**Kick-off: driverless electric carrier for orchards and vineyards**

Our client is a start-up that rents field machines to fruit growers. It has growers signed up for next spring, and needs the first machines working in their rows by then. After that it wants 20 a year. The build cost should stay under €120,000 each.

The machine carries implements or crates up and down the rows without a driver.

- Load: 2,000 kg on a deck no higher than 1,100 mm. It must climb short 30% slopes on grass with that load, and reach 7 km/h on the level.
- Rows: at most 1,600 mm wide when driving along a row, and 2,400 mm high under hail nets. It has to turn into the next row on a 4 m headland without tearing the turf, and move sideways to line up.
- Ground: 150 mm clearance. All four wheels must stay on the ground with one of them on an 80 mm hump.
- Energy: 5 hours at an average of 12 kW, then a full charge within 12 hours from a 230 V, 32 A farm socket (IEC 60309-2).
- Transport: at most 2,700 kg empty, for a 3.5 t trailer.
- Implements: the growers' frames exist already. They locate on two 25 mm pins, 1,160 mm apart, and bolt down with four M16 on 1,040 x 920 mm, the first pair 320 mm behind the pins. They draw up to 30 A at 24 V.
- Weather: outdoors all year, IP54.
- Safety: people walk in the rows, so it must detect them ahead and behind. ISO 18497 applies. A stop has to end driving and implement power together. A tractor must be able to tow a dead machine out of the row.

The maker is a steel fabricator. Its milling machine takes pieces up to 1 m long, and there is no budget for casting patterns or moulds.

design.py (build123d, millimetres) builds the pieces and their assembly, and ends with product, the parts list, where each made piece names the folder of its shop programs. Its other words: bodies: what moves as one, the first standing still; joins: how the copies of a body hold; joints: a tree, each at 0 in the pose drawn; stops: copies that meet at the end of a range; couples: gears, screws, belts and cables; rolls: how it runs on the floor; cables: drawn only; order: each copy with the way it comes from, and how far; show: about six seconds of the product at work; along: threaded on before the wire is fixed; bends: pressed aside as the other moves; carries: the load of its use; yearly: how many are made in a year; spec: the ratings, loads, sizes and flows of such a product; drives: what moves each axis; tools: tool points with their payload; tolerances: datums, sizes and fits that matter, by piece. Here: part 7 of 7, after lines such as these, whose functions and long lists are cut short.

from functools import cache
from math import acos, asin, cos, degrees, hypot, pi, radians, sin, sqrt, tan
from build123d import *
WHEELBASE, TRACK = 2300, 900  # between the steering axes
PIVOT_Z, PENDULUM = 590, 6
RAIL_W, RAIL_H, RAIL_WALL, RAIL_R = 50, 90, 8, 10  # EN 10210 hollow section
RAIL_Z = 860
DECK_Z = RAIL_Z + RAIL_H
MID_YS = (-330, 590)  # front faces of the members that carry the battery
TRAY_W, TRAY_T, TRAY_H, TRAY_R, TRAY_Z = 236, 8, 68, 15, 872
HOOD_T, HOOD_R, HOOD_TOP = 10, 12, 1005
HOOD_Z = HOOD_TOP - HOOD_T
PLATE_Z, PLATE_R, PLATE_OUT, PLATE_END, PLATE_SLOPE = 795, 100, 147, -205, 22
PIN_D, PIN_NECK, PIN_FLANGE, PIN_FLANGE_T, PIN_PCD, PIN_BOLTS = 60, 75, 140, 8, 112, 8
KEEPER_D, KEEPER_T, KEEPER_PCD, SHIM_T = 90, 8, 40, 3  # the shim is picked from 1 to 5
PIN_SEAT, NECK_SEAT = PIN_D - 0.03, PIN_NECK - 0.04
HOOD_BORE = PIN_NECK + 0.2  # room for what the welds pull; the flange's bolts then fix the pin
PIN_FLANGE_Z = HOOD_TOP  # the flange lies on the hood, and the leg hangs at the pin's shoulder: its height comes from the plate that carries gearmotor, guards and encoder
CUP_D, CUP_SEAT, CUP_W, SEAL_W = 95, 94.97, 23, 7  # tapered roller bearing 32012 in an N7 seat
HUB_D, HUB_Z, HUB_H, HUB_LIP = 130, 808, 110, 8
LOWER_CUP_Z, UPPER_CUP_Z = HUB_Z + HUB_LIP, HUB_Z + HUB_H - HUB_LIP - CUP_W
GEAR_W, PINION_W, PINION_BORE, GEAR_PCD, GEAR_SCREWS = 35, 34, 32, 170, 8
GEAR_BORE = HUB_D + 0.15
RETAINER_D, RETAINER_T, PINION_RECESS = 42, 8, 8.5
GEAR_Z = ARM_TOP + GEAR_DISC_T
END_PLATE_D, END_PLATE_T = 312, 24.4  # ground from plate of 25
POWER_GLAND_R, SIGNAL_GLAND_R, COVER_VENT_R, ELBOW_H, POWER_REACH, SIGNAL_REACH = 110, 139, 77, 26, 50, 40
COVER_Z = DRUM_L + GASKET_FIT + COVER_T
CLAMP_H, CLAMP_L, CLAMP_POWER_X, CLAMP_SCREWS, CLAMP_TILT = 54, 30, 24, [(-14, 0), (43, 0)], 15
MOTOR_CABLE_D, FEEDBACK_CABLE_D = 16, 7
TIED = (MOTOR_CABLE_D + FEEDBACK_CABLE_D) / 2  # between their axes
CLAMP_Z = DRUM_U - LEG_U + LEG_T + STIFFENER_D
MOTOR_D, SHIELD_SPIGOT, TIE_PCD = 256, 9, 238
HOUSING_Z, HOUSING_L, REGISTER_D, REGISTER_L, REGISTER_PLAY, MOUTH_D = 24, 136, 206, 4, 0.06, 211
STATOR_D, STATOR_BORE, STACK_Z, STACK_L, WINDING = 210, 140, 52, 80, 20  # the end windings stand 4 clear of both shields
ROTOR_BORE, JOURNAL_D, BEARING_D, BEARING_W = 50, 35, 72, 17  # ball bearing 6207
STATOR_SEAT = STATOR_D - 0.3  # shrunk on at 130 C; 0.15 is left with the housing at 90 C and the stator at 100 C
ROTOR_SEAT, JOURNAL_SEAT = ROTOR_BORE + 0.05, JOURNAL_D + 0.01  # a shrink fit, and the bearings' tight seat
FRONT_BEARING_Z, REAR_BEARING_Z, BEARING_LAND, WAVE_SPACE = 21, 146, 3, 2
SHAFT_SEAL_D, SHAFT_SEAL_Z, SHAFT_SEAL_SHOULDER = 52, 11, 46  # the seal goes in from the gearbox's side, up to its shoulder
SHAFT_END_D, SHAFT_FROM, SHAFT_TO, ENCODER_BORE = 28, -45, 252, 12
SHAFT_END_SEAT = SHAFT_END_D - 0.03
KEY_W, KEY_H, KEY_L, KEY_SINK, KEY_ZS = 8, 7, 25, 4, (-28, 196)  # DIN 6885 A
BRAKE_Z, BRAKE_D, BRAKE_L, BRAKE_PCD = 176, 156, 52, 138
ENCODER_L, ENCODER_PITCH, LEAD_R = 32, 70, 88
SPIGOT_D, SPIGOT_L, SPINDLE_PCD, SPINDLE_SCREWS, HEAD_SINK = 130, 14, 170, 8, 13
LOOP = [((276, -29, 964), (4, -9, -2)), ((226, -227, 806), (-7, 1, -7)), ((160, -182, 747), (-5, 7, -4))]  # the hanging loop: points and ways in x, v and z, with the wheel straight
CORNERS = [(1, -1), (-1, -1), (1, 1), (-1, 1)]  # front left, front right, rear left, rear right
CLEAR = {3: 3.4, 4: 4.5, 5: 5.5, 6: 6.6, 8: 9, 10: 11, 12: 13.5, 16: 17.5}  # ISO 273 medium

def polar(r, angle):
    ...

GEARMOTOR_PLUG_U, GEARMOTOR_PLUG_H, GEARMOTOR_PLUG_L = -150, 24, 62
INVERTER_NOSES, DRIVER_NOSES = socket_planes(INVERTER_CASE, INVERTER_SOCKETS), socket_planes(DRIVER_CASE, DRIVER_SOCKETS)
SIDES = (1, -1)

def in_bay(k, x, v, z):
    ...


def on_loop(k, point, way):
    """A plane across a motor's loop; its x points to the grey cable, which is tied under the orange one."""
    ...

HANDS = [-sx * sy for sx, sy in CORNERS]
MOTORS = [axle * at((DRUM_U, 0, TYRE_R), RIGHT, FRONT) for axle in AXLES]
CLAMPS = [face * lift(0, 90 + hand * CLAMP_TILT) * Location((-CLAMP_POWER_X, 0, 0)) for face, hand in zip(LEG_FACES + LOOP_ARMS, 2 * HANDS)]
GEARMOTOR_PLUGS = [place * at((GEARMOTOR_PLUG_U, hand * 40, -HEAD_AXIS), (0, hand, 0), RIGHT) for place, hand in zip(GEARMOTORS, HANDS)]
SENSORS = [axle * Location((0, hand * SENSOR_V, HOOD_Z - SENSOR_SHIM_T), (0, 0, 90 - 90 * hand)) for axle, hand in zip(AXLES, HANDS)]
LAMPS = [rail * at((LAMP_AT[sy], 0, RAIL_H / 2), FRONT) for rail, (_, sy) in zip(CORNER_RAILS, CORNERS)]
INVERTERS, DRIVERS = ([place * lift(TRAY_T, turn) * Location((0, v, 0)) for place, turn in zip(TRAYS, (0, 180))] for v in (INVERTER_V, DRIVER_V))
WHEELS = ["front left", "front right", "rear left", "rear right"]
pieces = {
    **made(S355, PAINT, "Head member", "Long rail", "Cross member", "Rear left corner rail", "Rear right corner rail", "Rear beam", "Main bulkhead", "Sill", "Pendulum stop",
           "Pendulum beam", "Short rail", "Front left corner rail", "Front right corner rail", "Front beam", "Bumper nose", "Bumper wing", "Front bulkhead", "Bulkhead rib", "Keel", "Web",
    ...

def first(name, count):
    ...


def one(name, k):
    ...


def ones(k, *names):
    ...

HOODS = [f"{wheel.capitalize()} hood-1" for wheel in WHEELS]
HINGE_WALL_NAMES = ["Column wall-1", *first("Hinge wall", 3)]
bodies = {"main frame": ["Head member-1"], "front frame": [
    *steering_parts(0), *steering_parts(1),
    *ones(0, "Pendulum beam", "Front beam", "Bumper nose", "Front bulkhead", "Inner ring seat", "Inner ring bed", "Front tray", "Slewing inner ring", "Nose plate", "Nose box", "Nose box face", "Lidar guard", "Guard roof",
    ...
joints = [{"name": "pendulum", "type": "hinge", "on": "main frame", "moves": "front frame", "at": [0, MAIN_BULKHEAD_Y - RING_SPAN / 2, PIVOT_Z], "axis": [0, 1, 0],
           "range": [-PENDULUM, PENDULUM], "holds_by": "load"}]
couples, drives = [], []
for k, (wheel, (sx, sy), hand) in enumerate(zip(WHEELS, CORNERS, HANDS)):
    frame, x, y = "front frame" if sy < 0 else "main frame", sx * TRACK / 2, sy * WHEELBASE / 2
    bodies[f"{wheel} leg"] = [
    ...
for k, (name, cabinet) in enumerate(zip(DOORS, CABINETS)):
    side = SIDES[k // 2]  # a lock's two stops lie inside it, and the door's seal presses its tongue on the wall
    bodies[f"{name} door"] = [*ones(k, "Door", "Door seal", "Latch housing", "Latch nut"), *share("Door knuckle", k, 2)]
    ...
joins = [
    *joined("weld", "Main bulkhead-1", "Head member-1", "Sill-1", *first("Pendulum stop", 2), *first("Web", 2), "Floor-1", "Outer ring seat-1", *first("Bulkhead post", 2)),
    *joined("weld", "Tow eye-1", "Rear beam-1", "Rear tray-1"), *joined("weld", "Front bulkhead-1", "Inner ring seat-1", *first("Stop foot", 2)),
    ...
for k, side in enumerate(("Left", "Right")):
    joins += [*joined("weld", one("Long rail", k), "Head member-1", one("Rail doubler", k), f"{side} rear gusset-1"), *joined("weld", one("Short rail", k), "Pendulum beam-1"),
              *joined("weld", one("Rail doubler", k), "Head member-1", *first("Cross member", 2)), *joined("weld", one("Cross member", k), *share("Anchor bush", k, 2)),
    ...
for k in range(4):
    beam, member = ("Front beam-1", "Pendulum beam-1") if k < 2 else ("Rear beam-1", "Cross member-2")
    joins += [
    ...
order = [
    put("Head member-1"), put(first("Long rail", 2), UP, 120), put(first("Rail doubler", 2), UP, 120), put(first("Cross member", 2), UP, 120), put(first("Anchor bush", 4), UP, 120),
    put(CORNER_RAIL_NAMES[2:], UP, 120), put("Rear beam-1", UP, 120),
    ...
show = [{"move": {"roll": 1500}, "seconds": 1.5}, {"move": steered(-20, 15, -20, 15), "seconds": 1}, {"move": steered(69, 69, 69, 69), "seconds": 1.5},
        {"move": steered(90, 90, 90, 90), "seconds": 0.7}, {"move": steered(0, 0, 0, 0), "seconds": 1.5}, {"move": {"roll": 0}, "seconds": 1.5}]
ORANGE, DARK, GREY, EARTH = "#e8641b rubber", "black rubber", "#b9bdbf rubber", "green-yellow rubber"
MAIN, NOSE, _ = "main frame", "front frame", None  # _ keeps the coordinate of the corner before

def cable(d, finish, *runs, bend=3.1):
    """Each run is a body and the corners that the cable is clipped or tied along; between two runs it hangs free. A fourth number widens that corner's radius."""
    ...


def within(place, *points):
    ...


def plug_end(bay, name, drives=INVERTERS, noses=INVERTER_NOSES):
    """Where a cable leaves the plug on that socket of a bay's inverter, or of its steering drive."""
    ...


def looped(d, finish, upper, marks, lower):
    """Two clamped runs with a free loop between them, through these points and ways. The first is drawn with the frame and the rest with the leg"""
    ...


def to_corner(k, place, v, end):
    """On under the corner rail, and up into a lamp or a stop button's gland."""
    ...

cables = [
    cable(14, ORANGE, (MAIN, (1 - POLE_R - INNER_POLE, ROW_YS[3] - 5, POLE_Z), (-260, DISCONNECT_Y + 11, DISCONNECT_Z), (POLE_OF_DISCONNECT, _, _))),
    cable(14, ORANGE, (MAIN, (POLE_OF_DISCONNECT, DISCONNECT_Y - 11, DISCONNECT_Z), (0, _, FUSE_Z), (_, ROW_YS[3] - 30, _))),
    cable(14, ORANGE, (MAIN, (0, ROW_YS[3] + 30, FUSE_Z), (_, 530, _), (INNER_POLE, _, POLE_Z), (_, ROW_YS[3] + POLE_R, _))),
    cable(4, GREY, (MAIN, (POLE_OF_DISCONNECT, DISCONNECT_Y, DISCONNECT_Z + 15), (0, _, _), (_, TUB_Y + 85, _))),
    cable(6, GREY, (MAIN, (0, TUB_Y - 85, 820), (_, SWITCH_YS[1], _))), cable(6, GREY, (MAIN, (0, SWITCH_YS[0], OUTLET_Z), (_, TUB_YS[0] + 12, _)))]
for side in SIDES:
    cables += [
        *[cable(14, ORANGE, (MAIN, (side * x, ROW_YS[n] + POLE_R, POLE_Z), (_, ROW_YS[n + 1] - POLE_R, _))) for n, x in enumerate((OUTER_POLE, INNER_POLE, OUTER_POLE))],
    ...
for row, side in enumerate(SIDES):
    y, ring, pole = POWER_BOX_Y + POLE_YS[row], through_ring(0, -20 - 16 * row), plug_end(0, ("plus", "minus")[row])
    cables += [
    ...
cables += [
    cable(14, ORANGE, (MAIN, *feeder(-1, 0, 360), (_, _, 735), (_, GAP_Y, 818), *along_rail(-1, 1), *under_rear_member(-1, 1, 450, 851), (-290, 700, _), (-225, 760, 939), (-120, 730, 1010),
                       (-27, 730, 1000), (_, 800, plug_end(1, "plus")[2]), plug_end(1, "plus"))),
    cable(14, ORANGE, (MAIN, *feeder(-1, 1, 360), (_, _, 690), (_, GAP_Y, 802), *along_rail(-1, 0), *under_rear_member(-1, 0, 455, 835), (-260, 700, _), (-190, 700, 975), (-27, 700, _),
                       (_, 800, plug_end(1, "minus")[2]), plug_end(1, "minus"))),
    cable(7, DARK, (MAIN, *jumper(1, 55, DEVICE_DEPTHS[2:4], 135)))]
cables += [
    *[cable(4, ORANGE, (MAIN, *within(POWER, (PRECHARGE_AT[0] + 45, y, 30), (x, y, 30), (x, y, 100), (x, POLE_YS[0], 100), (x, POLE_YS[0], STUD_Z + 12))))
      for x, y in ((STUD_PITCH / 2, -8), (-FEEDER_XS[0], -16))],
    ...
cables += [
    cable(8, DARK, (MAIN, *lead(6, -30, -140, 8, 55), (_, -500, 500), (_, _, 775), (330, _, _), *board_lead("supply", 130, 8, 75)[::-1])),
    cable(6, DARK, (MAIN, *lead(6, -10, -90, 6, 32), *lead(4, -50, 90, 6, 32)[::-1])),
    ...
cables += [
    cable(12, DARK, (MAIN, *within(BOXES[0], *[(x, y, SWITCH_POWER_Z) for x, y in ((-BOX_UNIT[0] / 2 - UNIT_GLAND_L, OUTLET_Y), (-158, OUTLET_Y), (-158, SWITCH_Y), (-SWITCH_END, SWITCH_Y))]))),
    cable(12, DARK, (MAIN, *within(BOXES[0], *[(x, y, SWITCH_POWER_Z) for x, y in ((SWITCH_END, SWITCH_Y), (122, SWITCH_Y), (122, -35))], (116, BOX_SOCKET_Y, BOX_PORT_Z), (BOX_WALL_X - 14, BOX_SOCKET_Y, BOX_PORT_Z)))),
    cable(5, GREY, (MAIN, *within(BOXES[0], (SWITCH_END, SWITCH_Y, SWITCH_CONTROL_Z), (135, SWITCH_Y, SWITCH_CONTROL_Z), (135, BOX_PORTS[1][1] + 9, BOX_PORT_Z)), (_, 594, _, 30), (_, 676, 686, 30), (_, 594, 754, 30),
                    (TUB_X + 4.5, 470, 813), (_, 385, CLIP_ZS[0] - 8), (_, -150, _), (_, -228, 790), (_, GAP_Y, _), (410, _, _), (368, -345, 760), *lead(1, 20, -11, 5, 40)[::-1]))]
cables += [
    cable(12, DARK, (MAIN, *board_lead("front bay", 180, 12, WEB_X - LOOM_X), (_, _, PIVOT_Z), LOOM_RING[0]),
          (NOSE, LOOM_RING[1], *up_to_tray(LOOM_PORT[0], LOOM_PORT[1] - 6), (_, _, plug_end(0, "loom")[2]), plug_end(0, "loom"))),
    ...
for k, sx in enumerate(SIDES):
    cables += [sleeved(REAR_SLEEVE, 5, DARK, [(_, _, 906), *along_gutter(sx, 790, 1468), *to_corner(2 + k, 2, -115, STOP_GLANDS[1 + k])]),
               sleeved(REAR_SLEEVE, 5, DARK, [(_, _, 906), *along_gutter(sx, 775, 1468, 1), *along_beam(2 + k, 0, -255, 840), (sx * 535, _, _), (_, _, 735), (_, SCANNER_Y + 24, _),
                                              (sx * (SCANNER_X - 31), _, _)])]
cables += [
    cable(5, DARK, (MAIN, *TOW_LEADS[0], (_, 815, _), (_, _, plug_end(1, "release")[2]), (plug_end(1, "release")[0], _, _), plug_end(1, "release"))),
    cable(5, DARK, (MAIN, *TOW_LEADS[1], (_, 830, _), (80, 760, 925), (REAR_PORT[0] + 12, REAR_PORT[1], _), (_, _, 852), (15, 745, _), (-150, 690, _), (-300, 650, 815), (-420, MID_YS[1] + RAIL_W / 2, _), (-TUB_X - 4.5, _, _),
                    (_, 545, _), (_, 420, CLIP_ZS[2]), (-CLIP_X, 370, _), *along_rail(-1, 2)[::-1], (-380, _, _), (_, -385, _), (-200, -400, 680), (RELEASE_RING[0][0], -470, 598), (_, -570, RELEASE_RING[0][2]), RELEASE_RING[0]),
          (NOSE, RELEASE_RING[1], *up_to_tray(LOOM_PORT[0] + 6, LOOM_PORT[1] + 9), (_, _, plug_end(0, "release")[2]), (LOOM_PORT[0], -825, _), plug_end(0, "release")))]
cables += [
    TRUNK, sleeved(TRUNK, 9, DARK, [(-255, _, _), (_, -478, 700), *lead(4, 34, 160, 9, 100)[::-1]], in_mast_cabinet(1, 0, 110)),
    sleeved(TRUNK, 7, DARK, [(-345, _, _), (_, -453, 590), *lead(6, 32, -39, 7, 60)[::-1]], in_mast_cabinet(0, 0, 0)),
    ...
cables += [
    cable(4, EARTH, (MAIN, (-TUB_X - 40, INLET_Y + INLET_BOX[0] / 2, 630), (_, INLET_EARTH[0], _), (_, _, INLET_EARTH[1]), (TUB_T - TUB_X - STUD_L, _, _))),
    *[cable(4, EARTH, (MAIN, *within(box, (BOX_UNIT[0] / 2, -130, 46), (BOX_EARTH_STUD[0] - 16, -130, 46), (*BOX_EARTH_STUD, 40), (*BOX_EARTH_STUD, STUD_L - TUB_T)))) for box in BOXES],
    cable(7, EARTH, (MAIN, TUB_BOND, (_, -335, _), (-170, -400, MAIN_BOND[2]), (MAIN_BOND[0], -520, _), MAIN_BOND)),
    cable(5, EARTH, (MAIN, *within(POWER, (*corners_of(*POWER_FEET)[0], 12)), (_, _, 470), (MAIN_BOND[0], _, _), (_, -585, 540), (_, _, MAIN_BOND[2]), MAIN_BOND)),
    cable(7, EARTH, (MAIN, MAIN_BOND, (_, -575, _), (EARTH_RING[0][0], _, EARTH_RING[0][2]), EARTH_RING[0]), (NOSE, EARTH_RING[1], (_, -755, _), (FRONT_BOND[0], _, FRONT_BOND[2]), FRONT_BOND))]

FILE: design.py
# Each motor's two cables, tied together, hang free from the clamp on the tray to the clamp on the leg. The loop is 675 long and lies round the leg as a turn of a helix, which rolls
# as the leg steers: from stop to stop it bends no tighter than 120, or 7.5 diameters, twists by 90 degrees at most, and touches nothing.
for k, (wheel, (sx, sy), hand) in enumerate(zip(WHEELS, CORNERS, HANDS)):
    frame, leg, bay, motor, plug_z = NOSE if sy < 0 else MAIN, f"{wheel} leg", k // 2, MOTORS[k], COVER_Z + ELBOW_H
    power, feedback, link = (plug_end(bay, (name, hand)) for name in ("motor", "feedback", "link"))
    steering, encoder, lamp, link_in = (plug_end(bay, (name, hand), DRIVERS, DRIVER_NOSES) for name in ("motor", "encoder", "lamp", "link"))
    gearmotor = within(GEARMOTOR_PLUGS[k], (GEARMOTOR_PLUG_L, 0, GEARMOTOR_PLUG_H))[0]

    def in_clamp(n, x, *beyond):
        """Points on a bore's axis; the loop lies beyond the clamp's middle."""
        return within(CLAMPS[n], *[(x, (hand if n >= 4 else -hand) * y, plug_z - CLAMP_Z) for y in beyond])

    loop, beside = ([(plane.origin + plane.x_dir * x, plane.z_dir) for plane in (on_loop(k, *mark) for mark in LOOP)] for x in (0, TIED))
    # The plugs all point the same way round the wheel's axis: on two legs the power cable comes to its plug in one bow, on the others in two
    bows = [*in_clamp(k, CLAMP_POWER_X, -88), *within(motor, (150, POWER_GLAND_R, plug_z))] if hand < 0 else [
        *in_clamp(k, CLAMP_POWER_X, -78), *within(motor, (-60, 198, plug_z - 18), (112, 216, plug_z - 18), (112, POWER_GLAND_R, plug_z))]
    cables += [
        looped(MOTOR_CABLE_D, ORANGE, (frame, power, (sx * 130, _, _), *in_clamp(4 + k, CLAMP_POWER_X, -40, CLAMP_L / 2)), loop,
               (leg, *in_clamp(k, CLAMP_POWER_X, CLAMP_L / 2), *bows, *within(motor, (POWER_REACH, POWER_GLAND_R, plug_z)))),
        looped(FEEDBACK_CABLE_D, GREY, (frame, feedback, (sx * 150, _, _), *in_clamp(4 + k, 0, -25, CLAMP_L / 2)), beside,
               (leg, *in_clamp(k, 0, CLAMP_L / 2, -45), *within(motor, (-hand * 22, 245, plug_z), (0, 215, plug_z), (0, SIGNAL_GLAND_R + SIGNAL_REACH, plug_z)))),
        cable(14, ORANGE, (leg, *within(motor, (0, POWER_GLAND_R, COVER_Z - 12), (0, POWER_GLAND_R, 250), (0, LEAD_R, 205), (0, LEAD_R, STACK_Z + STACK_L + WINDING)))),
        *[cable(3, GREY, (leg, *within(motor, (x, SIGNAL_GLAND_R, COVER_Z - 12), (x, SIGNAL_GLAND_R, 262), *corners))) for x, corners in (
            (3, [(40, 120, 240), (*polar(29, 60), 240)]), (-3, [(-40, 120, 200), (*polar(BRAKE_D / 2, 120), 200)]), (0, [(0, LEAD_R + 8.5, 195), (0, LEAD_R + 8.5, STACK_Z + STACK_L + WINDING - 1)]))],
        cable(9, ORANGE, (frame, gearmotor, (sx * 78, _, _), in_bay(k, 78, 110, TRAY_Z + TRAY_T + 4.5), in_bay(k, 78, 40, TRAY_Z + TRAY_T + 4.5), (steering[0], sy * (WHEELBASE / 2 + 15), steering[2]), steering)),
        cable(5, DARK, (frame, *within(SENSORS[k], (-20 * hand, 0, -20), (-45 * hand, 0, -20)), in_bay(k, 330, -150, 989), (sx * 200, encoder[1], _), (sx * 160, _, encoder[2]), encoder)),
        cable(5, DARK, (frame, lamp, (sx * 160, _, _), *to_corner(k, bay, (-255, -190)[bay], (*within(LAMPS[k], (0, 0, 13))[0][:2], RAIL_Z + 8)))),
        cable(9, ORANGE if hand > 0 else DARK, (frame, link, (sx * 170, _, _), (_, link_in[1], _), link_in))]  # to the steering drive: 410 V on one side, the loom on the other


def fits(*features, faces=(), datum=None, more=()):
    """Each feature is a round face's diameter, its z and its band; each face a point on a plane face and its band, plus or minus, from the datum."""
    listed = [{"at": [-d / 2, 0, z], "size": size} for d, z, size in features] + [{"at": list(point), "place": band} for point, band in faces]
    return {"general": "ISO 2768-mK", **({"datums": [list(datum)]} if datum else {}), "features": [*listed, *more]}


CLOSE, SLIDE = [-0.02, 0.02], [-0.05, 0.05]
SHIELD_FACE, HOUSING_END = (0, 1 + TIE_PCD / 2 + CLEAR[8] / 2), HOUSING_Z + HOUSING_L
KEY_FLANKS = [((SHAFT_END_D / 2 - KEY_SINK / 2, k * KEY_W / 2, z), 0.025) for z in KEY_ZS for k in SIDES]  # they set the keyway on the shaft's middle
KEY_WIDTHS = [{"at": [SHAFT_END_D / 2 - KEY_SINK / 2, 0, z + KEY_L / 2], "size": [-0.036, 0]} for z in KEY_ZS]  # 8 N9
tolerances = {
    "Leg hub": fits((CUP_SEAT, HUB_LIP + CUP_W / 2, "JS7"), (CUP_SEAT, HUB_H - HUB_LIP - CUP_W / 2, "JS7"), (HUB_D, GEAR_Z + GEAR_W / 2 - HUB_Z, "h9")),
    "Steering gear": fits((GEAR_BORE, GEAR_W / 2, "H9")),
    "Pinion": fits((PINION_BORE - 0.03, (PINION_W + PINION_RECESS) / 2, "H6"), faces=[((PINION_BORE / 2 + 1.5, k * 5, PINION_W / 2), 0.01) for k in SIDES]),  # keyway 10 JS9
    "Kingpin": fits((PIN_SEAT, HUB_Z + HUB_H / 2, "js7"), (NECK_SEAT, HOOD_Z, "js7"), faces=[((PIN_D / 2 + 3, 0, UPPER_CUP_Z + CUP_W), 0.1)], datum=(PIN_NECK / 2 + 5, 0, PIN_FLANGE_Z)),
    "Kingpin bush": fits((PIN_D, HOOD_T / 2, "H7")),
    "Seal ring": fits((PIN_D + 0.2, 4, SLIDE), (NECK_SEAT, 4, "js9"), faces=[((PIN_D / 2 + 3, 0, LOWER_CUP_Z - PLATE_Z - HOOD_T - SHIM_T), 0.05)], datum=(PIN_D / 2 + 3, 0, 0)),
    "Bearing sleeve": fits((PIN_D + 0.2, 10, SLIDE), faces=[((PIN_D / 2 + 3, 0, UPPER_CUP_Z - LOWER_CUP_Z - CUP_W), 0.02)], datum=(PIN_D / 2 + 3, 0, 0)),
    **{hood[:-2]: fits((HOOD_BORE, HOOD_T / 2, "H7")) for hood in HOODS},
    "Drum end plate": fits((SPIGOT_D, END_PLATE_T / 2, "H8")),
    # Shields, housing and shaft together leave the wave washer 2 +-0.3, and it is solid at 0.5
    "Front shield": fits((BEARING_D, FRONT_BEARING_Z + BEARING_W / 2, "H7"), (SHAFT_SEAL_D, SHAFT_SEAL_Z + SEAL_W / 2, "H8"), (SPIGOT_D - REGISTER_PLAY, -1, CLOSE),
                         (REGISTER_D - REGISTER_PLAY, HOUSING_Z + REGISTER_L / 2, CLOSE), faces=[((BEARING_D / 2 - 3, 0, FRONT_BEARING_Z), 0.05)], datum=(*SHIELD_FACE, HOUSING_Z)),
    "Rear shield": fits((BEARING_D, REAR_BEARING_Z + BEARING_W / 2, "H7"), (MOUTH_D - REGISTER_PLAY, HOUSING_END - REGISTER_L / 2, CLOSE),
                        faces=[((BEARING_D / 2 - 3, 0, REAR_BEARING_Z + BEARING_W + WAVE_SPACE), 0.05)], datum=(*SHIELD_FACE, HOUSING_END)),
    "Motor housing": fits((STATOR_SEAT, STACK_Z + STACK_L / 2, CLOSE), (REGISTER_D, HOUSING_Z + REGISTER_L / 2, CLOSE), (MOUTH_D, HOUSING_END - REGISTER_L / 2, CLOSE),
                          faces=[((*SHIELD_FACE, HOUSING_END), 0.1)], datum=(*SHIELD_FACE, HOUSING_Z)),
    "Rotor shaft": fits(*[(JOURNAL_SEAT, z + BEARING_W / 2, "js5") for z in (FRONT_BEARING_Z, REAR_BEARING_Z)], (ROTOR_SEAT, STACK_Z + STACK_L / 2, "js7"), *[(SHAFT_END_SEAT, z, "js7") for z in KEY_ZS],
                        faces=[((JOURNAL_D / 2 + 2, 0, REAR_BEARING_Z), 0.1), *KEY_FLANKS], datum=(JOURNAL_D / 2 + 2, 0, FRONT_BEARING_Z + BEARING_W), more=KEY_WIDTHS)}

product = {
    "name": "Orchard carrier robot, outdoor vehicle", "yearly": 20, "pieces": pieces, "bodies": bodies, "joins": joins, "joints": joints, "couples": couples, "drives": drives,
    "stops": [{"joint": "pendulum", "at": side * PENDULUM, "between": ones(k, "Stop foot", "Stop buffer")} for k, side in enumerate(SIDES)],
    "rolls": {"along": [0, -1, 0], "wheels": [[f"{wheel} wheel", one("Tyre", k)] for k, wheel in enumerate(WHEELS)]},
    "tools": [{"on": "Cross member-1", "at": [0, MID_YS[0] + RAIL_W / 2, DECK_Z], "payload_kg": 2000}],
    "carries": [{"on": first("Long rail", 2), "newtons": 19620}],
    "bends": [[one("Door seal", k), wall] for k in range(4) for wall in (*ones(k, "Cabinet shell", "Lock wall"), HINGE_WALL_NAMES[k])],
    "tolerances": tolerances,
    "cables": cables, "order": order, "show": show,
    "spec": {"grams": 2400000, "size": [3250, 1400, 2100], "volts": 410, "watts": 12000, "run_hours": 5, "ip": 54, "use": "vehicle, outdoor"},
}
